**Background**

A surgical robotics laboratory is starting trials of remote and image-guided keyhole surgery on training models. It needs a table-top robot arm that holds and works an ordinary laparoscopic grasper through one small entry port. It wants its first arms in researchers' hands soon, and about two a year after that.

**Goals**

- Drive five motions: two tilts about the port, insertion, roll and jaw.
- Keep the shaft's pivot within 1 mm of the port, even if the controller fails.
- Let the shaft stand upright in the port and lean through at least 60 degrees.
- Move the tip from clear of the port to at least 80 mm past it.
- Tilt at 50 deg/s, insert at 15 mm/s, and roll at 100 deg/s without limit.
- Stay put when power fails, and let the instrument be taken out by hand.

**Constraints**

- Instrument: unmodified, 0.1 kg, with a 5 x 330 mm rotating shaft and a ring handle with oval loops, each rounded to 22 mm at one end. It sees up to 20 N along its shaft.
- Supply: 12 V, 150 W, in a separate control box.
- Table: four M6 screws from below, on a 104 mm square near the edge. Footprint within 150 x 150 mm.
- The port lies at least 150 mm in front of the base and no more than 80 mm above the table top.
- Arm with instrument: under 5 kg.
- Dry laboratory at room temperature. No use on patients and no sterilising.
- The maker is a small machine builder with milling, turning, sheet-metal work, welding and 3D printing. It has outside suppliers for castings, mouldings, gears, circuit boards, heat treatment and coatings, and catalogue sources for drives and bearings.

**Design reasoning**

## What the port asks of the arm

The port must stay still without help from software, so the structure has to hold the pivot. If both tilt axes and the shaft pass through one point, that point cannot move. The 20 N along the shaft then also passes through it, and puts no torque on either tilt drive. Those drives carry mainly weight.

Load cases:

- **Insertion:** 20 N plus about 0.65 kg of carriage and instrument, 6.4 N, makes 26 N.
- **Tilt drives:** an estimated 4.1 N m at the shoulder and 2.6 N m at the elbow, still to be measured.
- **Stand:** about 3 kg of arm reaching 0.4 m forward gives 12 N m. The tool adds 20 N x 0.26 m = 5 N m, so 17 N m in all.

## Choosing how to hold one point

| Question | Options | Decision |
|---|---|---|
| Fixed pivot | Six-axis arm under software; curved rail; two-link spherical arm | Software can drag the port when it fails. A rail for 60 degrees at 214.5 mm radius is 225 mm of precise curve, and the second tilt still needs a joint. The spherical arm needs two plain joints. |
| Links | Milled from one block; flat bars with braces | Link 1 from a block starts at about 2.1 kg of aluminium. Its two bars start at 0.4 kg. |
| Holding without power | Counterweight; motor brake | At 150 mm on the leaning shoulder, 4.1 N m needs 3.9 kg. That breaks the mass limit, so brakes. |
| Insertion | Belt; lead screw | A belt runs back without power and needs a brake. A 2 mm lead on a 10 mm screw locks itself. |
| Roll | Turn the whole instrument; turn its shaft only | With the handle still, no cable winds up and roll has no limit. |

## Leaning the shoulder so that the shaft can stand upright

The links span 60 and 47.5 degrees. With the controller 2 degrees inside the elbow's stops, the shaft stands 37 to 106 degrees from the shoulder axis. If that axis were upright, the shaft never could be. Leaning it 45 degrees brings upright into reach.

It also puts the port in front of the stand. The shoulder gearhead's face is 252 mm from the port. With a 124 mm upright and a slanted shelf, the port lies 192 mm ahead of the base and 49 mm above the table.

## Bars whose braces set the angle

Each link is two 12.7 mm bars, half-lapped on a hardened 6 mm pin. Two 3 mm braces lock the angle. On link 2 the brace line passes 10.2 mm from the hinge, and the port is 200 mm from the hinge. A span error of 0.02 mm therefore moves the axis 0.02 / 10.2 x 200 = 0.4 mm at the port. So the pin holes are drilled and reamed to a position of 0.02, and not left as the laser cuts them.

## Shoulder and elbow drives

Both joints use the same pieces. The motor gives 14 mN m per ampere. At 2.2 A, through 256:1 at 65%, that is 5.1 N m, rated as 5. At the controller's limit of 4 A it is 9.3 N m. For the shoulder's 83 deg/s the motor turns at 3,540 rpm and for the elbow's 112 at 4,780, under its 7,750. The 0.06 N m brake holds 0.06 x 256 = 15 N m.

The gearhead's shaft should bring only torque. A double-row 3903 bearing in the shelf or upper bar takes the tilt: 20 N x 0.246 m = 4.9 N m from the tool, plus an estimated 8.3 N m from weight, against 27 N m at its static rating.

A keyed steel hub gear joins the shaft to the next bar. It drives an equal gear on a 12-bit absolute encoder. One count is 0.088 degrees, or 0.14 mm at the tip when 90 mm deep. A steel finger in a recess in the hub ends the swing. At 9.3 N m and 13 mm radius it takes about 720 N.

## A stage beside the instrument

The third gearmotor stands beside the screw and drives it through 22-, 17- and 17-tooth gears. The rating is 60 N against the 26 N needed. At 19 mm/s the screw turns at 570 rpm and the motor at about 7,050.

The nut stands 73 mm from the instrument, so 20 N makes a couple of 1.5 N m. Two ball bushings 38 mm apart on the far rod take it, at 39 N each. The near rod only stops the carriage from turning. The screw's gear sits between two 686 bearings, which hold thrust both ways. The upper end floats in a plain bush. Polyurethane rings cushion both ends of travel.

## Roll, grip and taking the instrument out

A 0.4 N m gearmotor turns a hollow gear, and a collet under the carriage grips the shaft. The nut is tightened to 1.5 N m with an 11 mm spanner, while a 3 mm pin in the hub holds the gear. The hub has four holes for it, 90 degrees apart: a single one could face the pinion, and the shaft would first have to be turned by hand against the roll gearing. The estimated hold is 0.95 N m, to be tested. A servo in line with the handle's pivot moves the thumb ring. Two thumb-screw caps hold the loops. With caps and collet nut undone, the instrument slides out without power.

## Making two a year

No piece justifies tooling. Plates and bars come from standard thicknesses.

| Pieces | Material | Process and what it asks |
|---|---|---|
| Base, upright, shelf, bars, stage and carriage plates, motor block | Aluminium 6061-T6 | Milled; inside corners of outlines and pockets keep a cutter's radius |
| Braces, servo plate, grip arm | Aluminium 6061-T6 | Laser-cut; brace holes reamed |
| Stop plates | Steel C45 | Laser-cut; dowel holes reamed |
| Hub, motor, screw and roll gears | Steel C45 | Turned and hobbed; hubs smaller than the tooth roots |
| Encoder gears, roll pinion | Aluminium 7075-T6 | Turned and hobbed |
| Idler gear, short bush, collet nut | Phosphor bronze | Turned; the idler also hobbed |
| Posts, stud, encoder shafts, spacer and thrust rings | Stainless 303 | Turned |
| End discs and caps, pegs and their caps, long bush | Aluminium 6061-T6 | Turned |
| End bush | Acetal | Turned |
| Guide rods | Hardened shaft steel | Ground stock, cut, grooved and tapped |
| Junction board | FR4 | Routed, etched and populated |

Gearmotors, servo, encoders, bearings, screw with nut, buffers, dowels and screws are bought.

## Cables across two joints and a stroke

A junction board behind the upright splits the supply and signals. Seven cables pass a split grommet in a 22 mm hole and follow the links in P-clips, with slack at each joint and for the 96 mm stroke. The shoulder's own two run over the shelf.

## Building and servicing

1. Fit dowels, grommet and board to the upright, then add base and shelf.
2. Fit the shoulder drive. Pin link 1 together, press on its braces, screw it to the hub gear and close the shaft's stack with one screw.
3. Repeat for the elbow and link 2.
4. Add the front plate with motor and gears, near rod, carriage with screw, gear plate, far rod and rear plate.
5. Fit the grip drive, instrument and cables, then zero the encoders.

## Check against the brief

The thicker far rod and the covers asked for below are not yet drawn in the model that follows, and they hold up its release.

| Target | Verdict |
|---|---|
| Five motions | Met: five drives, for shoulder, elbow, insertion, roll and jaw |
| Pivot within 1 mm | Probably missed under the full 20 N: an estimated 0.8 mm from tolerances, plus about 0.4 to 0.7 mm from bending of the 6 mm far rod, most with the tip just inside the port. Without load, to be tested. The far rod must grow to 10 mm: 0.7 x (6/10)^4 = 0.1 mm of bending, 0.9 mm in all. That is too close for estimates, and the near rod stays thin, so the pivot is to be tested under 20 N as well. Neither the near rod's bending nor the links' is in that sum, and both must be worked out before release. The larger bushings add weight, and the rod must move away from the screw's gear and the post beside it, or their sleeve hits both |
| Upright, 60 degrees of lean | Met: in the middle plane from 8 degrees back of upright to 61 forward, 69 in all |
| Clear of port to 80 mm past | Met: 5.5 mm short to 90.5 mm past, where the nut meets its buffers |
| 50 deg/s, 15 mm/s, 100 deg/s | Insertion and roll met by rating: 19 and 120. Tilt missed beyond 52 degrees forward. With the joints at 60 deg/s, the elbow alone would lean the shaft at no more than 44, since the shaft stands 47.5 degrees from its axis, and the shoulder would swing an upright shaft at 60 x sin 45 = 42. So the controller's speed limit is 50 / sin 37 = 83 for the shoulder and 50 / 0.446 = 112 for the elbow, since at 52 degrees forward, 60 from full back, only 0.446 of its speed leans the shaft. At 60 forward even the motor's 7,750 rpm, 182 deg/s at the elbow, leans it at only 182 x 0.235 = 43, so the miss stays there until link 2 spans more than 47.5 degrees, or the buyer, who is still to be asked, can do with less speed that far forward; faster leaning is to be tested, and so are the stops, since the elbow's can take (112 / 60)^2 = 3.5 times the energy that 60 deg/s would bring |
| Endless roll | Met: no stop, and no cable on the turning shaft |
| 20 N on the shaft, 0.1 kg instrument | Met: 60 N rated insertion against 26 N |
| Unmodified instrument | Met by size: the collet takes shafts of 4.8 to 5.1 mm, and the caps' 21.9 mm spigots fit the loops' 22 mm ends |
| Holds without power | Met by calculation for tilts and insertion: 15 N m brakes against 4.1 and 2.6 N m, self-locking screw. Roll and jaw have no brake and are to be tested |
| Instrument out by hand | Met with spanner and pin, if the check of the spanner's swing finds room enough: one of the hub's four pin holes always faces away from the pinion, to within 45 degrees |
| 12 V, 150 W | Met at rated currents: 6.7 A, 80 W. All current limits at once add up to 11.2 A, 134 W, which leaves 16 W for the controller and relay; the real peak is to be tested. With 4.8 A for each tilt drive they would make 12.8 A, 154 W, so both are limited to 4 A, which costs each joint 1.9 N m of its peak |
| M6 square, footprint | Met: M6 threads 104 mm apart, base 130 x 130 mm |
| Port position | Met: 192 mm ahead, 49 mm up |
| Under 5 kg | To be weighed; estimated 3.8 to 4.2 kg, to which the thicker far rod and its bushings add about 0.1 kg, and the covers their own weight |

Weak spots I accept:

- The shoulder has only about 20% in hand over its estimated load, and the thicker far rod and the covers will take some of that. The load must be measured with both on; above 5 N m the joint needs a stronger gearmotor.
- The link angles cannot be adjusted after assembly.
- The upright's foot is 12.7 mm deep, so 17 N m puts about 1.3 kN on each of its two screws.
- The roll motor stands 0.5 mm from the collet nut, so a spanner has little room; its swing must be checked before release.
One I do not accept: gears and board have no covers, and a finger can be drawn in. Printed covers must close every gear mesh and the board; they have to clear the swing and the carriage's sleeve, which runs down beside the screw's gear, and leave the pin holes within reach.

design.py (build123d, millimetres) builds the pieces and their assembly, and ends with product, the parts list, where each made piece names the folder of its shop programs. Part 1 of 3:

FILE: design.py
"""Five-axis laparoscopic robot: a spherical arm of braced flat bars with a screw-driven tool stage."""

from math import acos, atan2, cos, degrees, hypot, pi, radians, sin, sqrt, tan

from build123d import *


# ---------------------------------------------------------------- stock, fits and threads
BAR = 12.7  # 1/2 inch flat bar
PLATE = 6.35  # 1/4 inch plate
STRIP = 3
WIDE = 38.1
NARROW = 25.4
LEAD_IN = 0.3
PRESS, BUSH_PRESS = 0.02, 0.04  # interference of pins, and of bushes
RUN = 0.05  # running clearance, taken off the shaft
SLIP, END_PLAY = 0.02, 0.1  # a hub on its shaft; a shaft between two bearings
CORNER = 3  # inside corners keep the cutter's radius
PITCH = {2: 0.4, 3: 0.5, 4: 0.7, 5: 0.8, 6: 1.0}
CLEAR = {2: 2.4, 3: 3.4, 4: 4.5, 5: 5.5}
HEAD = {3: 5.5, 4: 7, 5: 8.5}
HEX_KEY = {3: 2.5, 4: 3, 5: 4}
SINK = {3: (6, 3.2), 4: (8, 4.3), 5: (9, 5.2)}  # counterbores for ISO 4762: diameter, depth
CLINCH_HOLE = 5.4  # for a self-clinching nut M4
CONE_HEAD = {3: 6.72, 4: 8.96}  # ISO 10642
B3903, B686, B688 = (17, 30, 20.4), (6, 13, 8.2), (8, 16, 10.6)  # bore, outside, inner ring's outside
BEARING_W, JOINT_BEARING_W = 5, 10
SEAT_3903, SEAT_686, SEAT_688 = (outside - 0.015 for _, outside, _ in (B3903, B686, B688))  # N7
PILOT_PLAY = 0.04
MODULE, BACKLASH = 1, 0.06

# ---------------------------------------------------------------- the spherical chain
LEAN = 45  # the shoulder axis, from upright
SHOULDER_POSE, ELBOW_POSE = -20.7, 96.3
SHOULDER_MID, ELBOW_MID, SWING = 0, -20, 62
ARC_1, ARC_2 = 60, 47.5  # shoulder to elbow, elbow to instrument
RADIUS_1 = 214.5  # remote centre to the middle of link 1's bars
DROP = 18.5  # gap between a drive's bar and the bar that it turns
RADIUS_2 = RADIUS_1 - BAR - DROP
HINGE_1 = RADIUS_1 * tan(radians(ARC_1 / 2))  # each joint axis to link 1's hinge pin
HINGE_2 = 80  # elbow axis to link 2's hinge pin
STAGE_RADIUS = RADIUS_2 * cos(radians(ARC_2)) + HINGE_2 * sin(radians(ARC_2))
STAGE_HINGE = HINGE_2 * cos(radians(ARC_2)) - RADIUS_2 * sin(radians(ARC_2))
TONGUE, LAP = 7, 12.7  # a half-lap runs so far past its pin, and starts so far before it
PIN_D, LONG_PIN, SHORT_PIN = 6, 50, 40  # ISO 8734: hardened, since the hinge pins take the links' twist
BRACE_AT_1, BRACE_AT_2, BRACE_W = 38.1, 25.4, 12.7
LONG_BRACE = 2 * BRACE_AT_1 * cos(radians(ARC_1 / 2))
SHORT_BRACE = 2 * BRACE_AT_2 * cos(radians(ARC_2 / 2))
PIN_POSITION = 0.02  # the pin holes of bars and braces set the arcs, and so the remote centre

# ---------------------------------------------------------------- stand
BASE = 130
STAND_W, UPRIGHT_H = 58, 124
SHELF_REACH = 115  # shoulder axis to the upright, along the shelf
BENCH_HOLES = [(x, y) for x in (-52, 52) for y in (-52, 52)]  # M6 from below
BENCH_THREAD = 7.5
BASE_POCKETS = [(0, y, 84, 46) for y in (-35, 35)] + [(x, 0, 14, 80) for x in (-53, 53)]  # underneath: x, y, length, width
SHELF_POCKET = (-80, 0, 48, 44)  # underneath
POCKET_DEPTH, POCKET_R = 8.7, 6.5
STAND_SCREWS, STAND_DOWELS = (-14, 14), (-24, 24)  # M5 screws and dowels at both ends of the upright
STAND_THREAD, DOWEL_D, DOWEL_L, DOWEL_DEPTH = 12, 4, 10, 5
DOWEL_SLIP = DOWEL_D + 0.03  # holes that slip over a pair of short, pressed dowels
SHELF_GRIP = 6.5  # under the heads of the shelf's screws
HARNESS_Z, HARNESS_D = 98, 22  # cable way through the upright, wide enough for a plug beside the bundle
BOARD_W, BOARD_H, BOARD_T, BOARD_Z = 56, 80, 1.6, 45  # junction board behind the upright
BOARD_HOLES = [(x, y) for x in (-23.5, 23.5) for y in (-35.5, 35.5)]
BOARD_THREAD = 7

# ---------------------------------------------------------------- gearmotor, from its face
MOTOR_D, BLOCK_TOP, RING_TOP, FLANGE_TOP, MOTOR_TOP = 36, 12.7, 41, 49.5, 100.5
SHAFT_D, JOINT_SHAFT, STAGE_SHAFT = 10, 52, 37
PILOT_H, PILOT_BORE, SHAFT_COLLAR, COLLAR_Z = 1, 26, 12, 2  # the pilot is a rim round a recess, in which the shaft has its collar
FACE_HOLES = [(x, y) for x in (-13.5, 13.5) for y in (-13.5, 13.5)]  # M3
LOCK_PIN_Y, LOCK_PIN_Z, LOCK_PIN_D = 16.6, 4, 3
KEY_W, KEY_L, KEY_Z, KEY_SEAT, KEYWAY_TO = 3, 14, -22.7, 3.2, 6.4  # DIN 6885 A 3 x 3
JOINT_RATIO, STAGE_RATIO = 256, 16
CAN_BORE, END_BELL, ARMATURE_L, MOTOR_SHAFT = 33.6, 2, 26, 3.17
BRAKE_Z, BRAKE_DISC, BRAKE_DISC_T, BRAKE_TOP = 85.5, 22, 1.5, 99.5  # the shoulder's and the elbow's motors have a brake in the back of the can
VENTS, VENT_W, VENT_ANGLE = [(69, 10), (88, 14)], 8, 165  # in the stage motor's can: height of the middle, length

# ---------------------------------------------------------------- shoulder and elbow
JOINT_TEETH, JOINT_FACE, HUB_D, HUB_H = 39, 7.5, 30, 17
ENCODER_AT = -MODULE * JOINT_TEETH
# A double-row angular contact bearing takes the arm's moment, 27 N m at its static rating; the gearhead's shaft floats 0.07 and brings only torque
SEAT_DEPTH = JOINT_BEARING_W + PILOT_H
LIP_3903, LIP_686, LIP_688 = 27, 10.5, 13  # bores behind the bearings, clear of the inner rings
HUB_HOLE_R, HUB_CLOCK = 10.5, 45 + ELBOW_POSE + ELBOW_MID  # four M4, which lie square to the narrow fore bar
HUB_THREAD = 9
RING_D, RING_T, DISC_D, DISC_T, SPIGOT_H = 14, 1.6, 26, 3, 2
STACK_BORE = 10.1
DRIVEN_TOP = -BAR - DROP  # the driven bar, from the gearhead's face
CAP_Z = DRIVEN_TOP - BAR - 3 * RING_T - 3 * DISC_T
HUB_NECK, HUB_COLLAR = 15, 20
JOURNAL_Z = -SEAT_DEPTH - DRIVEN_TOP  # the hub gear runs on through the bearing, whose inner ring the cap's screw clamps
JOURNAL_TOP = JOURNAL_Z + JOINT_BEARING_W - 0.2
STOP_T, STOP_W, STOP_FRONT, STOP_BACK = 5, 23, -18.5, -30  # a plate under each drive's bar ends the swing
STOP_FINGER, STOP_TIP, STOP_TIP_R = 6, -11, 1.5
STOP_SCREW, STOP_THREAD, STOP_DOWELS = (-24, 0), 8.5, [(-23, -7.5), (-23, 7.5)]
RECESS_R, RECESS_DEPTH, RECESS_CORNER = 10.5, 4, 2  # the stop's finger runs in the back of the hub
ENCODER_W, ENCODER_TAIL, ENCODER_H, ENCODER_SCREW, ENCODER_FOOT = 28.6, 20, 9, 10.5, 5.5
CODE_D, CODE_T, CODE_SCREW, CODE_SCREW_L = 13.6, 3.8, 2, 2.5  # the encoder's disc and its set screw
ENCODER_PLUG = (-15.5, 7, 12, 5)  # along, length, width, height
SENSOR_FACE, SENSOR_HUB, SENSOR_SET = 6.5, 16, 11.5  # encoder gear: face, hub, height of the set screw
SENSOR_Z = DRIVEN_TOP + JOINT_FACE - SENSOR_FACE
SENSOR_H = -SEAT_DEPTH - SENSOR_Z
SENSOR_HEAD = 8
FLAT, FLAT_L = 0.5, 7  # flats under the gears' set screws

# ---------------------------------------------------------------- tool stage: z along the instrument, from the remote centre
STAGE_LEFT, STAGE_RIGHT, STAGE_NEAR, STAGE_FAR = -58, -20, -NARROW / 2, 71
TAB_RIGHT, TAB_NEAR = -12, 52.5
STAGE_MID = (STAGE_LEFT + STAGE_RIGHT) / 2
SCREW_AT, MOTOR_AT = (STAGE_MID, 62), (STAGE_MID, 27)
RODS = [(STAGE_MID, -3), (-19, 62)]
POST_D, POST_L, SHORT_POST_L = 6, 22, 9.3
FRONT_TOP = STAGE_RADIUS + BAR / 2 + PLATE
REAR_TOP = FRONT_TOP + 137
CARRIAGE_TOP = FRONT_TOP + 57
TOOL_TOP = CARRIAGE_TOP + POST_L + PLATE
GEAR_TOP = FRONT_TOP - PLATE - POST_L
BLOCK_H, BLOCK_BORE = 14.5, 14
BAR_SCREWS = [(-47, -3.5), (-24, -3.5)]
GEAR_POSTS, SHORT_POST = [(-54, 62), (-25, 50)], (STAGE_MID, 7)
BAR_DOWEL, BLOCK_DOWELS, GEAR_DOWELS = (-24, 6), [(-11, 0), (11, 0)], [(-31, 51), (-23.5, 21)]  # locate stage bar, motor block and gear plate on the front plate
LONG_DOWEL_L, DOWEL_PROUD, BLIND_DOWEL = 30, 3, 3.5  # a dowel's end in a blind hole of a plate, and that hole's depth
SLEEVE_WAY = (-28, 53)  # the front plate is notched for the carriage's sleeve
BRACE_WAY, BRACE_WAY_D, BRACE_WAY_DEPTH = (STAGE_HINGE + BRACE_AT_2, (NARROW + STRIP) / 2), 8, 0.5  # the front plate is relieved over the far brace's end, so that it seats on the stage bar alone
ROD_D, ROD_L, FAR_ROD_L = 6, 153, 173  # shafting, sold hardened and ground to h6
ROD_FOOT, ROD_SEAT, ROD_THREAD = 5.65, 3.65, 8  # the near rod runs on into the stage bar as its dowel, the far one sits in the gear plate; an M3 screw draws each home
ROD_SET_DEPTH = 7  # thread for the rods' set screws
ROD_NECK, ROD_NECK_W = 5.2, 3.15  # a groove for each set screw, so that the rear plate can't slide off
ROD_NECK_AT = ROD_L - ROD_FOOT - PLATE / 2 - (REAR_TOP - FRONT_TOP)  # from the rod's head
STROKE_IN, STROKE_OUT = 44, 52
BUFFER_D, BUFFER_BORE, BUFFER_T = 16, 11, 5  # the nut ends on a ring of polyurethane, which takes the rotor's 0.2 J in 2 mm
THRUST_SEAT = 4  # the screw's gear stands between two bearings, each against a lip; so deep sits the one in the gear plate
LEAD_D, LEAD, LEAD_ROOT, LEAD_GAP = 10, 2, 7.5, 0.7  # Tr10 x 2 to ISO 2904; the groove's width at its root
NUT_BORE, NUT_MAJOR, NUT_GAP = 8, 10.5, 0.7
LEAD_FLANK = 15
LEAD_NECK, LEAD_TOP_D, LEAD_STUB = 3, 7.5, 4
NUT_D, NUT_FLANGE, NUT_CROWN = 14, 17, 14
NUT_FLANGE_T, NUT_TOP = 2.5, 5
NUT_UNDER = CARRIAGE_TOP - PLATE - STROKE_IN - FRONT_TOP - BUFFER_T
END_BUSH_D, END_SPIGOT_H = 11, 2.5
END_FLANGE_T = REAR_TOP - PLATE - CARRIAGE_TOP - NUT_TOP - STROKE_OUT - BUFFER_T  # the end bush carries the outer buffer
LEAD_FLOAT = 1  # the screw's upper end floats: its thread stops so far short of the end bush
LEAD_END = REAR_TOP - PLATE - END_FLANGE_T - END_SPIGOT_H - LEAD_FLOAT - FRONT_TOP  # the thread's upper end, above the front plate
LEAD_FOOT = GEAR_TOP - PLATE - 8 - FRONT_TOP  # the journal runs on into the screw's encoder
MOTOR_TEETH, SCREW_TEETH, STAGE_FACE = 22, 17, 6  # motor gear, and idler and screw gear
STAGE_GEAR_TOP = FRONT_TOP - PLATE - 1
MOTOR_HUB, SCREW_HUB, STAGE_HUB_H = 19, 14, 8
CROSS_PIN_D, CROSS_PIN_L = 2, 12  # takes the lead screw's torque and thrust
IDLER_BORE, STUD_HEAD, STUD_HEAD_T, STUD_PLAY, STUD_SEAT = 6, 9, 1.5, 0.2, 1.5
_to_idler, _from_idler, _across = MODULE * (MOTOR_TEETH + SCREW_TEETH) / 2, MODULE * SCREW_TEETH, SCREW_AT[1] - MOTOR_AT[1]
IDLER_ANGLE = 90 + degrees(acos((_to_idler**2 + _across**2 - _from_idler**2) / (2 * _to_idler * _across)))
IDLER_AT = (MOTOR_AT[0] + _to_idler * cos(radians(IDLER_ANGLE)), MOTOR_AT[1] + _to_idler * sin(radians(IDLER_ANGLE)))
HOME_SIZE, HOME_GAP, HOME_TURN = (8, 16, 7), 2, -30  # home sensor under the rear plate: its end looks square at the carriage's sleeve across that gap
HOME_LENS_D, HOME_LENS_DEPTH, HOME_LENS_Z = 2, 0.2, 5.5  # so far under the plate, its lens sees the sleeve 2.5 before the outer buffer
HOME_LEAD = 5.5  # its cable leaves the side so far behind the middle
HOME_HOLES, HOME_THREAD = [(0, -4), (0, 4)], 3.8  # M2

# ---------------------------------------------------------------- carriage and roll drive
CARRIAGE_LEFT, CARRIAGE_RIGHT = -51.5, 19
NOTCH_RIGHT, NOTCH_NEAR, TOOL_FAR = -13, 5.5, 54
ARM_STEP, ARM_NEAR = -33, 48  # the far arm is wider round the sleeve
TOOL_CHAMFER = 7  # the tool plate's corner passes the rear plate's tab
TOOL_POSTS, TOOL_DOWELS = [(15, -8.7), (15, 50), (-6, 50)], [(15.5, 4.5), (4.5, 50)]  # the dowels keep the roll bearings in line
BUSH_D, BUSH_FLANGE, BUSH_FLANGE_T = 9, 14, 5
BUSH_UNDER = 10  # the short bush's length below the carriage's top
BALL_BUSH_D, BALL_BUSH_L = 12, 19  # LM6UU
SLEEVE_D, SLEEVE_FLANGE, SLEEVE_UNDER = 15, 18, 38  # a ball bushing in each end of the far rod's sleeve takes the carriage's tilt
ROLL_TEETH, ROLL_FACE, ROLL_Z, ROLL_HUB, ROLL_HUB_TOP, ROLL_SET = 25, 6, 4, 20, 20, 15
ROLL_AT = (0, MODULE * ROLL_TEETH)
ROLL_SHOULDER, RELIEF = 10.4, 0.4
ROLL_MOTOR_D, ROLL_MOTOR_L, ROLL_PILOT, ROLL_SHAFT, ROLL_SCREW = 35, 35, 12, 6, 11  # under the carriage; its length and its face
COLLET_ROOT, COLLET_THREAD, COLLET_JAWS, COLLET_CONE, COLLET_TIP = -6, -7, -14, -16.5, -20  # where each begins: the roll gear ends in a collet under the carriage
COLLET_D, COLLET_ANGLE, COLLET_PITCH, SLIT_W = 7.4, 8, 0.5, 0.6  # four jaws, for shafts of 4.8 to 5.1
COLLET_NUT_D, COLLET_NUT_TOP, COLLET_NUT_WAIST, COLLET_NUT_END, COLLET_NUT_THREAD = 14, -8, -16, -21, 7  # knurled down to the waist, for the fingers
COLLET_NUT_FLATS, COLLET_NUT_CHAMFER = 11, 1  # its nose is a hexagon for an 11 mm open-end spanner
TOMMY_D, TOMMY_DEPTH = 3, 5  # a pin in the roll gear's hub holds it against the spanner; of its four holes, one always faces away from the pinion

# ---------------------------------------------------------------- instrument and grip drive, about the handle's pivot
TOOL_D, TIP_Z, JAW_L, JAW_PIN, JAW_OPEN, JAW_TURN = 5, -38.5, 8, 1.6, 12, 232
FERRULE_D, FERRULE_L, NOSE, PIVOT_DROP, HANDLE_T = 7, 8, 68.5, 15, 6
SWIVEL_D, SWIVEL_L = 3.6, 6  # the shaft turns in the handle
FINGER_R, FINGER_ANGLE, THUMB_R, THUMB_ANGLE = 64.5, -102.7, 69, -45
LOOP_D, LOOP_RIM = 22, 3.5
PEG_D, PEG_LIP, PEG_RIM, PEG_SPIGOT = 24, 3, 2, 5.8
ARM_Z, ARM_T, ARM_ROOT, ARM_TIP, ARM_L = -5, 2, 10, 5, 105
ARM_HOLES, ARM_HOLE_D, HORN_BOSS, BOSS_HOLE = (84, 93, 102), 3, 6, 6.4
HORN_HOLES = [(6.5 * cos(radians(a)), 6.5 * sin(radians(a))) for a in (45, 135, 225, 315)]  # M2
HOLDER_Z, HOLDER_W, HOLDER_BACK = -11.3, 39, -6
LEG = [(11, 19), (30, 19), (30, 32), (8, 100), (-8, 95), (11, 32)]  # y, z on the carriage: the servo plate stands on the tool plate
LEG_NOTCH, LEG_SCREWS, LEG_THREAD = (8, 33), (16, 25), 6.5  # y on the tool plate's edge; M3
SERVO_L, SERVO_W, SERVO_MID, SERVO_TOP, SERVO_BOTTOM, LUG_T = 59, 29, 15, -11, -57, 3
WINDOW_PLAY, WINDOW_R = 0.4, 2
LUG_HOLES = [(SERVO_MID + x, y) for x in (-33.5, 33.5) for y in (-7, 7)]  # M3
FINGER_FOOT, THUMB_FOOT = -HOLDER_Z - HANDLE_T / 2, -ARM_Z - HANDLE_T / 2
GRIP_SHUT = -22

# ---------------------------------------------------------------- harness
POWER_CABLE, SIGNAL_CABLE, CABLE_PITCH = 3.5, 3, 3.6
CLIP_OFF, CLIP_TAB, CLIP_W = 6.4, 9.5, 8  # the bundle's P-clips: its middle from the face and from the screw, width
SMALL_CLIP_OFF, SMALL_CLIP_TAB, SMALL_CLIP_W = 2.5, 6, 6
CLIP_T, CLIP_THREAD = 1, 7.5
SHOULDER_CLIP, UPPER_CLIP, FORE_CLIP, GEAR_CLIP = (0, -WIDE / 2, -BAR / 2), (-100, -13.5), (42, -4.5), (-48, 7.5)  # their M3 screws
CARRIAGE_CLIP = (CARRIAGE_RIGHT, 36, -PLATE / 2)
SOCKETS = {  # middle of each socket on the junction board
    "shoulder motor": (-14.5, 25.5), "stage motor": (1, 25.5), "elbow motor": (14.5, 25.5), "drives": (1, 14),
    "shoulder encoder": (-18, 3), "elbow encoder": (-1, 3), "roll motor": (17.5, 3),
    "screw encoder": (-18, -4.5), "home sensor": (-1, -4.5), "servo": (17.5, -4.5),
    "signals": (-13, -14), "auxiliary": (8.5, -35),
}
SOCKET_H = 8

UP, DOWN = (0, 0, 1), (0, 0, -1)
ON_FLOOR = (Align.CENTER, Align.CENTER, Align.MIN)
UNDER_TOP = (Align.CENTER, Align.CENTER, Align.MAX)


# ================================================================ features
def polar(radius, angle):
    return (radius * cos(radians(angle)), radius * sin(radians(angle)))


def around(centre, spots):
    return [(centre[0] + x, centre[1] + y) for x, y in spots]


def on(spots, z, out=UP):
    """Hole mouths at height z, open toward out."""
    return mouths([(x, y, z) for x, y in spots], out)


def mouths(points, out):
    return [Plane(point, z_dir=out).location for point in points]


def hole(places, d, depth, lead_in=0):
    with Locations(*places):
        Hole(d / 2, depth)
        if lead_in:
            Cone(d / 2 - lead_in, d / 2 + lead_in, 2 * lead_in, align=UNDER_TOP, mode=Mode.SUBTRACT)


def lead_in(places, d, size=LEAD_IN):
    with Locations(*places):
        Cone(d / 2 - size, d / 2 + size, 2 * size, align=UNDER_TOP, mode=Mode.SUBTRACT)


def blind_thread(places, m, depth):
    hole(places, m, depth)
    hole(places, m - PITCH[m], depth + 2.5 * PITCH[m])


def counterbored(places, m, through):
    hole(places, CLEAR[m], through)
    hole(places, *SINK[m])


def stepped(*steps, edge=LEAD_IN):
    """Outline (radius, z) of a turned piece from its steps (diameter, z0, z1), with every outer corner chamfered."""
    points = []
    for k, (d, z0, z1) in enumerate(steps):
        r = d / 2
        below = steps[k - 1][0] / 2 if k else 0
        above = steps[k + 1][0] / 2 if k + 1 < len(steps) else 0
        points += [(r - edge, z0), (r, z0 + edge)] if r - below > edge else [(r, z0)]
        points += [(r, z1 - edge), (r - edge, z1)] if r - above > edge else [(r, z1)]
    return points


def half_section(outline):
    with BuildSketch(Plane.XZ) as sketch:
        with BuildLine():
            Polyline((0, outline[0][1]), *outline, (0, outline[-1][1]), close=True)
        make_face()
    return sketch.sketch


def tooth_gaps(teeth, z):
    """What the hob takes from a blank: involute teeth of 20 degrees, the first on +x."""
    pitch_r = MODULE * teeth / 2
    base, root, tip = pitch_r * cos(radians(20)), pitch_r - 1.25 * MODULE, pitch_r + 1.2 * MODULE

    def flank(r, angle, side):
        roll = acos(base / max(r, base))
        half = (pi * MODULE / 2 - BACKLASH) / (2 * pitch_r) + tan(radians(20)) - radians(20) - (tan(roll) - roll)
        return polar(r, angle + side * degrees(half))

    start, step = max(base, root), 360 / teeth
    radii = (start, (start + tip) / 2, tip)
    with BuildSketch() as gap:
        with BuildLine():
            for angle, side in ((0, 1), (step, -1)):
                ThreePointArc(*(flank(r, angle, side) for r in radii))
                if base > root:
                    Line(flank(root, angle, side), flank(base, angle, side))
            Line(flank(tip, 0, 1), flank(tip, step, -1))
            ThreePointArc(flank(root, 0, 1), polar(root, step / 2), flank(root, step, -1))
        make_face()
    with BuildSketch(Plane.XY.offset(z)) as gaps:
        with PolarLocations(0, teeth):
            add(gap.sketch)
    return gaps.sketch


def gear_od(teeth):
    return MODULE * (teeth + 2)


def through_bore(d, z0, z1):
    hole(on([(0, 0)], z1), d, z1 - z0, LEAD_IN)
    lead_in(on([(0, 0)], z0, DOWN), d)


def set_screw_hole(hub_d, z, m, angle=0):
    hole(mouths([(*polar(hub_d / 2, angle), z)], (*polar(1, angle), 0)), m, hub_d / 2)


def ring_groove(outer_d, root_d, z, width):
    with BuildSketch(Plane.XZ) as sketch:
        with Locations((outer_d / 2, z)):
            Rectangle(outer_d - root_d, width)
    revolve(sketch.sketch, Axis.Z, mode=Mode.SUBTRACT)


def shaft_flat(d, z, length=FLAT_L):
    with Locations((d - FLAT, 0, z)):
        Box(d, d, length, mode=Mode.SUBTRACT)


def thread_groove(root_r, mouth_r, root_w, z):
    """One right-handed turn of a trapezoidal groove that starts on +x at height z."""
    mouth_w = root_w + 2 * abs(mouth_r - root_r) * tan(radians(LEAD_FLANK))
    with BuildPart(mode=Mode.PRIVATE) as turn:
        with BuildLine() as path:
            Helix(LEAD, LEAD, root_r, center=(0, 0, z))
        with BuildSketch(Plane.XZ):
            with BuildLine():
                Polyline((root_r, z - root_w / 2), (mouth_r, z - mouth_w / 2), (mouth_r, z + mouth_w / 2), (root_r, z + root_w / 2), close=True)
            make_face()
        sweep(path=path.line, is_frenet=True)
    return turn.part


def flat_bar(x0, x1, width):
    with Locations(((x0 + x1) / 2, 0, 0)):
        Box(x1 - x0, width, BAR, align=UNDER_TOP)


def half_lap(hinge, way, side, width, brace_at, hinge_d):
    """A bar's hinged end, which points along way: the half on that side is cut away. With the holes for the hinge pin and the brace pin."""
    with Locations((hinge + way * (TONGUE - LAP) / 2, side * width / 4, 0)):
        Box(TONGUE + LAP, width / 2, BAR, align=UNDER_TOP, mode=Mode.SUBTRACT)
    for x, top, d in ((hinge, 0, hinge_d), (hinge - way * brace_at, side * width / 2, PIN_D)):
        hole(mouths([(x, top, -BAR / 2)], (0, side, 0)), d, width, LEAD_IN)
        lead_in(mouths([(x, -side * width / 2, -BAR / 2)], (0, -side, 0)), d)


ENCODER_HOLES = [(0, -ENCODER_SCREW), (0, ENCODER_SCREW)]


def drive_seat():
    """Seats for the gearhead's pilot and a 3903 bearing, and for the encoder and two 686 bearings; the stop plate's screw and dowels."""
    for spot, seat, lip in (((0, 0), SEAT_3903, LIP_3903), ((ENCODER_AT, 0), SEAT_686, LIP_686)):
        hole(on([spot], 0), seat, SEAT_DEPTH, LEAD_IN)
        hole(on([spot], 0), lip, BAR)
    counterbored(on(FACE_HOLES, -BAR, DOWN), 3, BAR)
    hole(on(around((ENCODER_AT, 0), ENCODER_HOLES), 0), 3, BAR)
    blind_thread(on([STOP_SCREW], -BAR, DOWN), 4, STOP_THREAD)
    hole(on(STOP_DOWELS, -BAR, DOWN), DOWEL_D - PRESS, DOWEL_DEPTH + 1, LEAD_IN)


def hub_holes(turn=0):
    """The hub gear's screws, as a bar has them that stands so far turned on it."""
    return [polar(HUB_HOLE_R, HUB_CLOCK - turn + 90 * k) for k in range(4)]


HUB_HOLES, SHOULDER_HOLES, FORE_HOLES = hub_holes(), hub_holes(SHOULDER_POSE + SHOULDER_MID), hub_holes(ELBOW_POSE + ELBOW_MID)


def hub_seat(screws):
    """Pilot bore for the gearhead's shaft, and the screws of the hub gear."""
    through_bore(SHAFT_D, -BAR, 0)
    counterbored(on(screws, -BAR, DOWN), 4, BAR)


def plate_face(corners):
    """A plate's outline from corners (x, y), or (x, y, radius) where it is rounded."""
    with BuildSketch() as sketch:
        with BuildLine():
            Polyline(*[c[:2] for c in corners], close=True)
        make_face()
        for corner in corners:
            if len(corner) == 3:
                fillet(sketch.vertices().sort_by_distance((*corner[:2], 0))[0], corner[2])
    return sketch.sketch


def rectangle(x0, y0, x1, y1):
    return [(x0, y0), (x1, y0), (x1, y1), (x0, y1)]


# ================================================================ stand
def pocket_faces(pockets, z):
    with BuildSketch(Plane.XY.offset(z)) as sketch:
        for x, y, length, width in pockets:
            with Locations((x, y)):
                RectangleRounded(length, width, POCKET_R)
    return sketch.sketch


def make_base_plate():
    with BuildPart() as part:
        Box(BASE, BASE, BAR, align=ON_FLOOR)
        extrude(pocket_faces(BASE_POCKETS, 0), POCKET_DEPTH, dir=UP, mode=Mode.SUBTRACT)
        blind_thread(on(BENCH_HOLES, 0, DOWN), 6, BENCH_THREAD)
        counterbored(on([(x, 0) for x in STAND_SCREWS], 0, DOWN), 5, BAR)
        hole(on([(x, 0) for x in STAND_DOWELS], BAR), DOWEL_SLIP, BAR, LEAD_IN)
    return part.part


UPRIGHT_OUTLINE = rectangle(-STAND_W / 2, 0, STAND_W / 2, UPRIGHT_H)
BOARD_TAPS = around((0, BOARD_Z), BOARD_HOLES)


def make_upright():
    """Lies on its front, with y toward the shelf."""
    with BuildPart() as part:
        extrude(plate_face(UPRIGHT_OUTLINE), BAR, dir=DOWN)
        for y, out in ((0, (0, -1, 0)), (UPRIGHT_H, (0, 1, 0))):
            blind_thread(mouths([(x, y, -BAR / 2) for x in STAND_SCREWS], out), 5, STAND_THREAD)
            hole(mouths([(x, y, -BAR / 2) for x in STAND_DOWELS], out), DOWEL_D - PRESS, DOWEL_DEPTH + 1, LEAD_IN)
        hole(on([(0, HARNESS_Z)], 0), HARNESS_D, BAR, LEAD_IN)
        blind_thread(on(BOARD_TAPS, 0), 3, BOARD_THREAD)
    return part.part


# The middle of the shelf's foot, which sits on the upright; its z is upright in the product.
SHELF_FOOT = Pos(-SHELF_REACH, 0, -BAR) * Rot(0, LEAN, 0) * Pos(-BAR / 2, 0, 0)
SHELF_HEEL = (SHELF_FOOT * Pos(-BAR / 2, 0, 0)).position


def make_shelf():
    with BuildPart() as part:
        with BuildSketch(Plane.XZ):
            with BuildLine():
                Polyline((WIDE / 2, 0), (SHELF_HEEL.X - SHELF_HEEL.Z * tan(radians(LEAN)), 0), (SHELF_HEEL.X, SHELF_HEEL.Z), (-SHELF_REACH, -BAR), (WIDE / 2, -BAR), close=True)
            make_face()
        extrude(amount=STAND_W / 2, both=True)
        extrude(pocket_faces([SHELF_POCKET], -BAR), POCKET_DEPTH, dir=UP, mode=Mode.SUBTRACT)
        drive_seat()
        hole([SHELF_FOOT * place for place in on([(0, y) for y in STAND_SCREWS], 0, DOWN)], CLEAR[5], BAR)
        with Locations(*[SHELF_FOOT * Pos(0, y, SHELF_GRIP) for y in STAND_SCREWS]):
            Cylinder(SINK[5][0] / 2, BAR, align=ON_FLOOR, mode=Mode.SUBTRACT)
        hole([SHELF_FOOT * place for place in on([(0, y) for y in STAND_DOWELS], 0, DOWN)], DOWEL_SLIP, DOWEL_DEPTH + 1, LEAD_IN)
    return part.part


def make_junction_board():
    with BuildPart() as part:
        Box(BOARD_W, BOARD_H, BOARD_T, align=ON_FLOOR)
        hole(on(BOARD_HOLES, BOARD_T), 3.2, BOARD_T)
    return part.part


# ================================================================ links
def make_shoulder_bar():
    with BuildPart() as part:
        flat_bar(-WIDE / 2, HINGE_1 + TONGUE, WIDE)
        half_lap(HINGE_1, 1, 1, WIDE, BRACE_AT_1, PIN_D)
        hub_seat(SHOULDER_HOLES)
        blind_thread(mouths([SHOULDER_CLIP], (0, -1, 0)), 3, CLIP_THREAD)
    return part.part


def make_upper_bar():
    with BuildPart() as part:
        flat_bar(-HINGE_1 - TONGUE, WIDE / 2, WIDE)
        half_lap(-HINGE_1, -1, -1, WIDE, BRACE_AT_1, PIN_D - PRESS)
        drive_seat()
        blind_thread(on([UPPER_CLIP], -BAR, DOWN), 3, CLIP_THREAD)
    return part.part


def make_fore_bar():
    with BuildPart() as part:
        flat_bar(-NARROW / 2, HINGE_2 + TONGUE, NARROW)
        half_lap(HINGE_2, 1, 1, NARROW, BRACE_AT_2, PIN_D)
        hub_seat(FORE_HOLES)
        blind_thread(on([FORE_CLIP], -BAR, DOWN), 3, CLIP_THREAD)
    return part.part


def make_stage_bar():
    with BuildPart() as part:
        flat_bar(STAGE_HINGE - TONGUE, STAGE_RIGHT, NARROW)
        half_lap(STAGE_HINGE, -1, -1, NARROW, BRACE_AT_2, PIN_D - PRESS)
        hole(on(BAR_SCREWS, 0), CLEAR[4], BAR)
        hole(on(RODS[:1], 0), ROD_D, ROD_FOOT, LEAD_IN)
        counterbored(on(RODS[:1], -BAR, DOWN), 3, BAR)
        hole(on([SHORT_POST], 0), 3, BAR)
        hole(on([BAR_DOWEL], 0), DOWEL_D - PRESS, DOWEL_L - DOWEL_PROUD, LEAD_IN)
    return part.part


def brace(span):
    with BuildPart() as part:
        with BuildSketch():
            SlotCenterToCenter(span, BRACE_W)
        extrude(amount=STRIP / 2, both=True)
        ends = [(-span / 2, 0), (span / 2, 0)]
        hole(on(ends, STRIP / 2), PIN_D - PRESS, STRIP, LEAD_IN)
    return part.part


def make_long_brace():
    return brace(LONG_BRACE)


def make_short_brace():
    return brace(SHORT_BRACE)


# ================================================================ shoulder and elbow drives
def blank(*steps):
    """A gear's blank: the rim that takes the teeth keeps its square corners."""
    rim = max(d for d, _, _ in steps) / 2
    _, z0, z1 = max(steps)
    points = [p for p in stepped(*steps) if p[0] < rim - LEAD_IN - 0.01]
    return [p for p in points if p[1] <= z0] + [(rim, z0), (rim, z1)] + [p for p in points if p[1] >= z1]


HUB_GEAR = blank((gear_od(JOINT_TEETH), 0, JOINT_FACE), (HUB_D, JOINT_FACE, HUB_H), (HUB_COLLAR, HUB_H, JOURNAL_Z), (B3903[0], JOURNAL_Z, JOURNAL_TOP))
NECK_W = DROP - HUB_H
ENCODER_GEAR = blank((gear_od(JOINT_TEETH), 0, SENSOR_FACE), (SENSOR_HUB, SENSOR_FACE, SENSOR_H - 3), (SENSOR_HEAD, SENSOR_H - 3, SENSOR_H))
ENCODER_SHAFT = stepped((B686[0], SENSOR_Z, -PILOT_H), (SENSOR_HEAD, -PILOT_H, ENCODER_H - 1))
SPACER_RING = stepped((RING_D, 0, RING_T), edge=0.4)
THRUST_RING = stepped((HUB_COLLAR, -PILOT_H, COLLAR_Z))
END_DISC = stepped((DISC_D, 0, DISC_T))
END_CAP = stepped((DISC_D, 0, DISC_T), (SHAFT_D, DISC_T, DISC_T + SPIGOT_H))


def stop_recess():
    """The swing, and half the finger's width more at each end."""
    with BuildSketch(Plane.XY.offset(HUB_H)) as sketch:
        with BuildLine():
            Polyline((0, 0), *[polar(HUB_D, 180 + k * SWING) for k in (-1, 0, 1)], close=True)
        make_face()
        with PolarLocations(HUB_D / 3, 2, 180 - SWING, 2 * SWING, endpoint=True):
            Rectangle(HUB_D / 2, STOP_FINGER)
        Circle(RECESS_R, mode=Mode.SUBTRACT)
        fillet(sketch.vertices().sort_by_distance((0, 0, 0))[:2], RECESS_CORNER)
    return sketch.sketch


def make_hub_gear():
    with BuildPart() as part:
        revolve(half_section(HUB_GEAR), Axis.Z)
        ring_groove(HUB_COLLAR, HUB_NECK, HUB_H + NECK_W / 2, NECK_W)
        extrude(stop_recess(), RECESS_DEPTH, dir=DOWN, mode=Mode.SUBTRACT)
        extrude(tooth_gaps(JOINT_TEETH, 0), JOINT_FACE, dir=UP, mode=Mode.SUBTRACT)
        through_bore(SHAFT_D, 0, JOURNAL_TOP)
        Box(KEYWAY_TO, KEY_W, JOURNAL_TOP, align=(Align.MIN, Align.CENTER, Align.MIN), mode=Mode.SUBTRACT)
        blind_thread(on(HUB_HOLES, 0, DOWN), 4, HUB_THREAD)
    return part.part


def make_thrust_ring():
    with BuildPart() as part:
        revolve(half_section(THRUST_RING), Axis.Z)
        hole(on([(0, 0)], COLLAR_Z), STACK_BORE, COLLAR_Z + PILOT_H)
    return part.part


def make_stop_plate():
    half = [(STOP_TIP, STOP_FINGER / 2, STOP_TIP_R), (STOP_FRONT, STOP_FINGER / 2, CORNER), (STOP_FRONT, STOP_W / 2), (STOP_BACK, STOP_W / 2)]
    with BuildPart() as part:
        extrude(plate_face([*half, *[(x, -y, *radius) for x, y, *radius in half[::-1]]]), STOP_T, dir=DOWN)
        hole(on([STOP_SCREW], 0), CLEAR[4], STOP_T)
        hole(on(STOP_DOWELS, 0), DOWEL_SLIP, STOP_T, LEAD_IN)
    return part.part


def make_encoder_gear():
    with BuildPart() as part:
        revolve(half_section(ENCODER_GEAR), Axis.Z)
        extrude(tooth_gaps(JOINT_TEETH, 0), SENSOR_FACE, dir=UP, mode=Mode.SUBTRACT)
        hole(on([(0, 0)], SENSOR_H), B686[0] + SLIP, SENSOR_H, LEAD_IN)
        set_screw_hole(SENSOR_HUB, SENSOR_SET, 3)
    return part.part


def make_encoder_shaft():
    with BuildPart() as part:
        revolve(half_section(ENCODER_SHAFT), Axis.Z)
        shaft_flat(B686[0], SENSOR_Z + SENSOR_SET)
    return part.part


def make_spacer_ring():
    with BuildPart() as part:
        revolve(half_section(SPACER_RING), Axis.Z)
        hole(on([(0, 0)], RING_T), STACK_BORE, RING_T, LEAD_IN)
    return part.part


def make_end_disc():
    with BuildPart() as part:
        revolve(half_section(END_DISC), Axis.Z)
        hole(on([(0, 0)], DISC_T), STACK_BORE, DISC_T, LEAD_IN)
    return part.part


def make_end_cap():
    with BuildPart() as part:
        revolve(half_section(END_CAP), Axis.Z)
        with Locations(*on([(0, 0)], 0, DOWN)):
            CounterSinkHole(CLEAR[4] / 2, CONE_HEAD[4] / 2, DISC_T + SPIGOT_H, 90)
    return part.part


# ================================================================ tool stage
STAGE_OUTLINE = [(STAGE_LEFT, STAGE_NEAR), (STAGE_RIGHT, STAGE_NEAR), (STAGE_RIGHT, TAB_NEAR, CORNER), (TAB_RIGHT, TAB_NEAR), (TAB_RIGHT, STAGE_FAR), (STAGE_LEFT, STAGE_FAR)]
FRONT_OUTLINE = [*STAGE_OUTLINE[:2], (STAGE_RIGHT, SLEEVE_WAY[1]), (*SLEEVE_WAY, CORNER), (SLEEVE_WAY[0], STAGE_FAR), (STAGE_LEFT, STAGE_FAR)]
CARRIAGE_OUTLINE = [
    *rectangle(CARRIAGE_LEFT, STAGE_NEAR, CARRIAGE_RIGHT, STAGE_FAR),
    (CARRIAGE_LEFT, TAB_NEAR), (ARM_STEP, TAB_NEAR, CORNER), (ARM_STEP, ARM_NEAR), (NOTCH_RIGHT, ARM_NEAR, CORNER), (NOTCH_RIGHT, NOTCH_NEAR, CORNER), (CARRIAGE_LEFT, NOTCH_NEAR),
]
TOOL_OUTLINE = [
    (NOTCH_RIGHT, STAGE_NEAR), (CARRIAGE_RIGHT, STAGE_NEAR),
    (CARRIAGE_RIGHT, LEG_NOTCH[0]), (-HOLDER_Z, LEG_NOTCH[0], CORNER), (-HOLDER_Z, LEG_NOTCH[1], CORNER), (CARRIAGE_RIGHT, LEG_NOTCH[1]),
    (CARRIAGE_RIGHT, TOOL_FAR), (NOTCH_RIGHT + TOOL_CHAMFER, TOOL_FAR), (NOTCH_RIGHT, TOOL_FAR - TOOL_CHAMFER),
]
LEG_TAPS = [(-HOLDER_Z, y, -PLATE / 2) for y in LEG_SCREWS]
SCREW_ENCODER_TURN = 125  # the encoder's screws miss the posts' counterbores
SCREW_ENCODER_TAPS = around(SCREW_AT, [polar(ENCODER_SCREW, SCREW_ENCODER_TURN + a) for a in (90, -90)])
HOME_AT = around(RODS[1], [polar(SLEEVE_FLANGE / 2 + HOME_GAP + HOME_SIZE[1] / 2, HOME_TURN - 90)])[0]
HOME_TAPS = around(HOME_AT, [polar(y, HOME_TURN + 90) for _, y in HOME_HOLES])
ROLL_HOLES = around(ROLL_AT, [(0, -ROLL_SCREW), (0, ROLL_SCREW)])


def make_front_plate():
    with BuildPart() as part:
        extrude(plate_face(FRONT_OUTLINE), PLATE, dir=DOWN)
        hole(on(RODS[:1], 0), ROD_D, PLATE, LEAD_IN)
        hole(on([SCREW_AT], -PLATE, DOWN), SEAT_686, BEARING_W, LEAD_IN)
        hole(on([SCREW_AT], 0), LIP_686, PLATE)
        hole(on([MOTOR_AT], 0), BLOCK_BORE, PLATE)
        counterbored(on(around(MOTOR_AT, FACE_HOLES), -PLATE, DOWN), 3, PLATE)
        hole(on(around(MOTOR_AT, BLOCK_DOWELS), 0), DOWEL_SLIP, PLATE, LEAD_IN)
        hole(on([BAR_DOWEL, *GEAR_DOWELS], -PLATE, DOWN), DOWEL_D, BLIND_DOWEL, LEAD_IN)
        hole(on([IDLER_AT], -PLATE, DOWN), IDLER_BORE, STUD_SEAT)
        hole(on([BRACE_WAY], -PLATE, DOWN), BRACE_WAY_D, BRACE_WAY_DEPTH)
        hole(on(BAR_SCREWS, 0), 4, PLATE)
        hole(on([*GEAR_POSTS, IDLER_AT], 0), 3, PLATE)
    return part.part


def make_rear_plate():
    with BuildPart() as part:
        extrude(plate_face(STAGE_OUTLINE), PLATE, dir=DOWN)
        hole(on(RODS, -PLATE, DOWN), ROD_D, PLATE, LEAD_IN)
        hole(on([SCREW_AT], -PLATE, DOWN), END_BUSH_D, PLATE, LEAD_IN)
        blind_thread(on(HOME_TAPS, -PLATE, DOWN), 2, HOME_THREAD)
        for (x, y), edge in zip(RODS, (STAGE_RIGHT, TAB_RIGHT)):
            side = mouths([(edge, y, -PLATE / 2)], (1, 0, 0))
            hole(side, 3, edge - x)
            if edge - x > 2 * ROD_SET_DEPTH:
                hole(side, CLEAR[3], edge - x - ROD_D / 2 - ROD_SET_DEPTH)
    return part.part


def make_gear_plate():
    with BuildPart() as part:
        extrude(plate_face(STAGE_OUTLINE), PLATE, dir=DOWN)
        hole(on([SCREW_AT], 0), SEAT_686, THRUST_SEAT, LEAD_IN)
        hole(on([SCREW_AT], -PLATE, DOWN), SEAT_686, PILOT_H, LEAD_IN)
        hole(on([SCREW_AT], 0), LIP_686, PLATE)
        hole(on(RODS[1:], 0), ROD_D, ROD_SEAT, LEAD_IN)
        with Locations(*on(RODS[1:], -PLATE, DOWN)):
            CounterSinkHole(CLEAR[3] / 2, CONE_HEAD[3] / 2, PLATE, 90)
        hole(on(GEAR_DOWELS, 0), DOWEL_D - PRESS, PLATE, LEAD_IN)
        counterbored(on([*GEAR_POSTS, SHORT_POST], -PLATE, DOWN), 3, PLATE)
        hole(on([*SCREW_ENCODER_TAPS, GEAR_CLIP], 0), 3, PLATE)
    return part.part


def make_motor_block():
    with BuildPart() as part:
        Box(WIDE, WIDE, BLOCK_H, align=UNDER_TOP)
        hole(on([(0, 0)], 0), B3903[1], 2 * PILOT_H, LEAD_IN)
        hole(on([(0, 0)], 0), BLOCK_BORE, BLOCK_H)
        hole(on(FACE_HOLES, 0), CLEAR[3], BLOCK_H)
        hole(on(BLOCK_DOWELS, -BLOCK_H, DOWN), DOWEL_D - PRESS, BLOCK_H, LEAD_IN)
    return part.part


def make_carriage_plate():
    with BuildPart() as part:
        extrude(plate_face(CARRIAGE_OUTLINE), PLATE, dir=DOWN)
        hole(on(RODS[:1], 0), BUSH_D, PLATE, LEAD_IN)
        hole(on(RODS[1:], 0), SLEEVE_D, PLATE, LEAD_IN)
        hole(on(TOOL_DOWELS, 0), DOWEL_D - PRESS, PLATE, LEAD_IN)
        hole(on([SCREW_AT], 0), NUT_D, PLATE, LEAD_IN)
        hole(on([(0, 0)], 0), SEAT_688, BEARING_W, LEAD_IN)
        hole(on([(0, 0)], 0), LIP_688, PLATE)
        hole(on([ROLL_AT], 0), ROLL_PILOT, PLATE)
        counterbored(on(ROLL_HOLES, 0), 3, PLATE)
        counterbored(on(TOOL_POSTS, -PLATE, DOWN), 3, PLATE)
        blind_thread(mouths([CARRIAGE_CLIP], (1, 0, 0)), 3, CLIP_THREAD)
    return part.part


def make_tool_plate():
    with BuildPart() as part:
        extrude(plate_face(TOOL_OUTLINE), PLATE, dir=DOWN)
        seat = on([(0, 0)], -PLATE, DOWN)
        hole(seat, SEAT_688, BEARING_W, LEAD_IN)
        hole(seat, LIP_688, BEARING_W + RELIEF)
        hole(seat, B688[0] + 0.5, PLATE)
        hole(on(TOOL_POSTS, 0), 3, PLATE)
        hole(on(TOOL_DOWELS, -PLATE, DOWN), DOWEL_D, BLIND_DOWEL, LEAD_IN)
        blind_thread(mouths(LEG_TAPS, (1, 0, 0)), 3, LEG_THREAD)
    return part.part


POST = stepped((POST_D, 0, POST_L), edge=0.2)
LOW_POST = stepped((POST_D, 0, SHORT_POST_L), edge=0.2)
NEAR_ROD = stepped((ROD_D, 0, ROD_L), edge=0.4)
FAR_ROD = stepped((ROD_D, 0, FAR_ROD_L), edge=0.4)
BUSH_BORE, END_BUSH_BORE = ROD_D + 0.07, LEAD_TOP_D + 0.1  # pressing them in closes the bronze bush by 0.02 and the acetal one by 0.06
GROOVE_W, GROOVE_DEPTH = 0.5, 0.4
BUSH_GROOVES = [BUSH_FLANGE_T * k / 3 for k in (1, 2)]
SHORT_BUSH = stepped((BUSH_D + BUSH_PRESS, -BUSH_UNDER, 0), (BUSH_FLANGE, 0, BUSH_FLANGE_T))
SLEEVE_BORE = BALL_BUSH_D + SLIP  # both ball bushings are bonded into one reamed bore
SLEEVE_SEAT = stepped((SLEEVE_D + BUSH_PRESS, -PLATE - 1, 0), (SLEEVE_FLANGE, 0, BALL_BUSH_L))
LONG_BUSH = stepped((SLEEVE_D - 0.2, -SLEEVE_UNDER, -PLATE - 2))[:2] + [(SLEEVE_D / 2 - 0.1, -PLATE - 2)] + SLEEVE_SEAT[1:]
END_BUSH = stepped((BUFFER_BORE + 0.2, -END_FLANGE_T - END_SPIGOT_H, -END_FLANGE_T), (BUFFER_D, -END_FLANGE_T, 0), (END_BUSH_D + 0.06, 0, PLATE))
LEAD_SCREW = stepped((B686[0], LEAD_FOOT, -1), (LEAD_ROOT, -1, LEAD_NECK), (LEAD_D, LEAD_NECK, LEAD_END), (LEAD_TOP_D - RUN, LEAD_END, REAR_TOP - FRONT_TOP + LEAD_STUB))
LEAD_NUT = stepped((NUT_D + BUSH_PRESS, -PLATE - NUT_UNDER, 0), (NUT_FLANGE, 0, NUT_FLANGE_T), (NUT_CROWN, NUT_FLANGE_T, NUT_TOP))
STAGE_GEAR_H = STAGE_FACE + STAGE_HUB_H
STAGE_SET = -STAGE_FACE - STAGE_HUB_H / 2
MOTOR_GEAR = blank((MOTOR_HUB, -STAGE_GEAR_H, -STAGE_FACE), (gear_od(MOTOR_TEETH), -STAGE_FACE, 0))
SCREW_NOSE, SCREW_HEEL = 1 - END_PLAY, GEAR_TOP - THRUST_SEAT + BEARING_W - STAGE_GEAR_TOP  # its ends bear on the inner rings
SCREW_GEAR = blank((SENSOR_HEAD, SCREW_HEEL, SCREW_HEEL + 1), (SCREW_HUB, SCREW_HEEL + 1, -STAGE_FACE), (gear_od(SCREW_TEETH), -STAGE_FACE, 0), (SENSOR_HEAD, 0, SCREW_NOSE))
IDLER_GEAR = blank((gear_od(SCREW_TEETH), -STAGE_FACE, 0), (STUD_HEAD, 0, 1 - STUD_PLAY / 2))
STUD_Z = -STAGE_FACE - STUD_PLAY / 2
IDLER_STUD = stepped((STUD_HEAD, STUD_Z - STUD_HEAD_T, STUD_Z), (IDLER_BORE - RUN, STUD_Z, 1 + STUD_SEAT))


def post(outline):
    with BuildPart() as part:
        revolve(half_section(outline), Axis.Z)
        hole(on([(0, 0)], outline[-1][1]), CLEAR[3], outline[-1][1])
    return part.part


def make_post():
    return post(POST)


def make_short_post():
    return post(LOW_POST)


def guide_rod(outline):
    with BuildPart() as part:
        revolve(half_section(outline), Axis.Z)
        ring_groove(ROD_D, ROD_NECK, outline[-1][1] - ROD_NECK_AT, ROD_NECK_W)
        blind_thread(on([(0, 0)], 0, DOWN), 3, ROD_THREAD)
    return part.part


def make_near_rod():
    return guide_rod(NEAR_ROD)


def make_far_rod():
    return guide_rod(FAR_ROD)


def make_short_bush():
    with BuildPart() as part:
        revolve(half_section(SHORT_BUSH), Axis.Z)
        with BuildSketch(Plane.XZ):
            with Locations(*[(BUSH_FLANGE / 2, z) for z in BUSH_GROOVES]):
                Rectangle(2 * GROOVE_DEPTH, GROOVE_W)
        revolve(axis=Axis.Z, mode=Mode.SUBTRACT)
        through_bore(BUSH_BORE, -BUSH_UNDER, BUSH_FLANGE_T)
    return part.part


def make_long_bush():
    with BuildPart() as part:
        revolve(half_section(LONG_BUSH), Axis.Z)
        through_bore(SLEEVE_BORE, -SLEEVE_UNDER, BALL_BUSH_L)
    return part.part


def make_end_bush():
    with BuildPart() as part:
        revolve(half_section(END_BUSH), Axis.Z)
        through_bore(END_BUSH_BORE, END_BUSH[0][1], PLATE)
    return part.part

def make_motor_gear():
    with BuildPart() as part:
        revolve(half_section(MOTOR_GEAR), Axis.Z)
        extrude(tooth_gaps(MOTOR_TEETH, 0), STAGE_FACE, dir=DOWN, mode=Mode.SUBTRACT)
        through_bore(SHAFT_D, -STAGE_GEAR_H, 0)
        set_screw_hole(MOTOR_HUB, STAGE_SET, 4)
    return part.part


def make_idler_gear():
    with BuildPart() as part:
        revolve(half_section(IDLER_GEAR), Axis.Z)
        extrude(tooth_gaps(SCREW_TEETH, 0), STAGE_FACE, dir=DOWN, mode=Mode.SUBTRACT)
        through_bore(IDLER_BORE, -STAGE_FACE, IDLER_GEAR[-1][1])
    return part.part


def make_screw_gear():
    with BuildPart() as part:
        revolve(half_section(SCREW_GEAR), Axis.Z)
        extrude(tooth_gaps(SCREW_TEETH, 0), STAGE_FACE, dir=DOWN, mode=Mode.SUBTRACT)
        hole(on([(0, 0)], SCREW_NOSE), B686[0], SCREW_NOSE - SCREW_HEEL, LEAD_IN)
        hole(mouths([(0, SCREW_HUB / 2, STAGE_SET)], (0, 1, 0)), CROSS_PIN_D - PRESS, SCREW_HUB)
    return part.part


def make_idler_stud():
    with BuildPart() as part:
        revolve(half_section(IDLER_STUD), Axis.Z)
        hole(on([(0, 0)], IDLER_STUD[-1][1]), CLEAR[3], IDLER_STUD[-1][1] - IDLER_STUD[0][1])
    return part.part


# ================================================================ roll and grip drives
def collet_cone(z):
    return (COLLET_D / 2 + (z - COLLET_CONE) * tan(radians(COLLET_ANGLE)), z)


ROLL_TOP = POST_L + PLATE + 0.15
PIVOT_Z = ROLL_TOP + FERRULE_L + NOSE  # the handle's pivot, above the carriage
ROLL_GEAR = [collet_cone(COLLET_TIP), collet_cone(COLLET_CONE)] + blank(
    (B688[0], COLLET_JAWS, 0), (ROLL_SHOULDER, 0, ROLL_Z), (gear_od(ROLL_TEETH), ROLL_Z, ROLL_Z + ROLL_FACE),
    (ROLL_HUB, ROLL_Z + ROLL_FACE, ROLL_HUB_TOP), (ROLL_SHOULDER, ROLL_HUB_TOP, POST_L - END_PLAY), (B688[0], POST_L - END_PLAY, ROLL_TOP),
)
ROLL_PINION = blank((gear_od(ROLL_TEETH), ROLL_Z, ROLL_Z + ROLL_FACE), (ROLL_HUB, ROLL_Z + ROLL_FACE, ROLL_HUB_TOP))
TOOL_BORE, JAW_BORE = TOOL_D + 0.2, TOOL_D - PRESS  # for a 5 mm laparoscopic instrument
COLLET_NUT = [(COLLET_NUT_FLATS / 2 - LEAD_IN, COLLET_NUT_END), (COLLET_NUT_D / 2, COLLET_NUT_END + COLLET_NUT_CHAMFER), *stepped((COLLET_NUT_D, COLLET_NUT_END, COLLET_NUT_TOP))[2:]]
COLLET_NUT_CORE = B688[0] - COLLET_PITCH  # M8 x 0.5
COLLET_NUT_BORE = [collet_cone(COLLET_NUT_END), collet_cone(COLLET_CONE + (COLLET_NUT_CORE - COLLET_D) / 2 / tan(radians(COLLET_ANGLE))), (COLLET_NUT_CORE / 2, COLLET_NUT_TOP)]
PEG_CAP = [*stepped((LOOP_D - 0.1, -PEG_SPIGOT, 0), (PEG_D, 0, PEG_LIP))[:-2], (PEG_D / 2, PEG_LIP)]
FINGER_PEG = stepped((PEG_D, 0, FINGER_FOOT))
THUMB_PEG = stepped((PEG_D, 0, THUMB_FOOT))
WINDOW = (SERVO_L + WINDOW_PLAY, SERVO_W + WINDOW_PLAY)


def make_roll_gear():
    with BuildPart() as part:
        revolve(half_section(ROLL_GEAR), Axis.Z)
        extrude(tooth_gaps(ROLL_TEETH, ROLL_Z), ROLL_FACE, dir=UP, mode=Mode.SUBTRACT)
        hole(on([(0, 0)], ROLL_TOP), TOOL_BORE, ROLL_TOP - COLLET_JAWS, LEAD_IN)
        hole(on([(0, 0)], COLLET_TIP, DOWN), JAW_BORE, COLLET_JAWS - COLLET_TIP)
        for k in range(4):
            hole(mouths([(*polar(ROLL_HUB / 2, 90 * k), ROLL_SET)], (*polar(1, 90 * k), 0)), TOMMY_D, TOMMY_DEPTH)
        with BuildSketch(Plane.XY.offset(COLLET_TIP)):
            Rectangle(ROLL_SHOULDER, SLIT_W)
            Rectangle(SLIT_W, ROLL_SHOULDER)
        extrude(amount=COLLET_ROOT - COLLET_TIP, mode=Mode.SUBTRACT)
    return part.part


def make_collet_nut():
    with BuildPart() as part:
        revolve(half_section(COLLET_NUT), Axis.Z)
        revolve(half_section(COLLET_NUT_BORE), Axis.Z, mode=Mode.SUBTRACT)
        hole(on([(0, 0)], COLLET_NUT_TOP), B688[0], COLLET_NUT_THREAD)
        with BuildSketch(Plane.XY.offset(COLLET_NUT_END)):
            Circle(COLLET_NUT_D)
            RegularPolygon(COLLET_NUT_FLATS / 2, 6, major_radius=False, rotation=30, mode=Mode.SUBTRACT)
        extrude(amount=COLLET_NUT_WAIST - COLLET_NUT_END, mode=Mode.SUBTRACT)
    return part.part


def make_roll_pinion():
    with BuildPart() as part:
        revolve(half_section(ROLL_PINION), Axis.Z)
        extrude(tooth_gaps(ROLL_TEETH, ROLL_Z), ROLL_FACE, dir=UP, mode=Mode.SUBTRACT)
        through_bore(ROLL_SHAFT, ROLL_Z, ROLL_HUB_TOP)
        set_screw_hole(ROLL_HUB, ROLL_SET, 3)
    return part.part


def on_servo_plate(y, z):
    """A place on the carriage, in the servo plate's coordinates."""
    x, y, _ = Vector(z - PIVOT_Z, y + PIVOT_DROP).rotate(Axis.Z, -FINGER_ANGLE)
    return (x, y)


LEG_HOLES = [on_servo_plate(y, POST_L + PLATE / 2) for y in LEG_SCREWS]


def make_servo_plate():
    with BuildPart() as part:
        with BuildSketch():
            with Locations(((HOLDER_BACK + FINGER_R) / 2, 0)):
                SlotCenterToCenter(FINGER_R - HOLDER_BACK, HOLDER_W)
            with BuildLine():
                Polyline(*[on_servo_plate(*corner) for corner in LEG], close=True)
            make_face()
            with Locations((SERVO_MID, 0)):
                RectangleRounded(*WINDOW, WINDOW_R, mode=Mode.SUBTRACT)  # for a quarter-scale servo, 59 x 29
        extrude(amount=STRIP, dir=DOWN)
        hole(on(LUG_HOLES, 0), 3, STRIP)
        hole(on(LEG_HOLES, 0), CLEAR[3], STRIP)
        hole(on([(FINGER_R, 0)], 0), CLINCH_HOLE, STRIP)
    return part.part
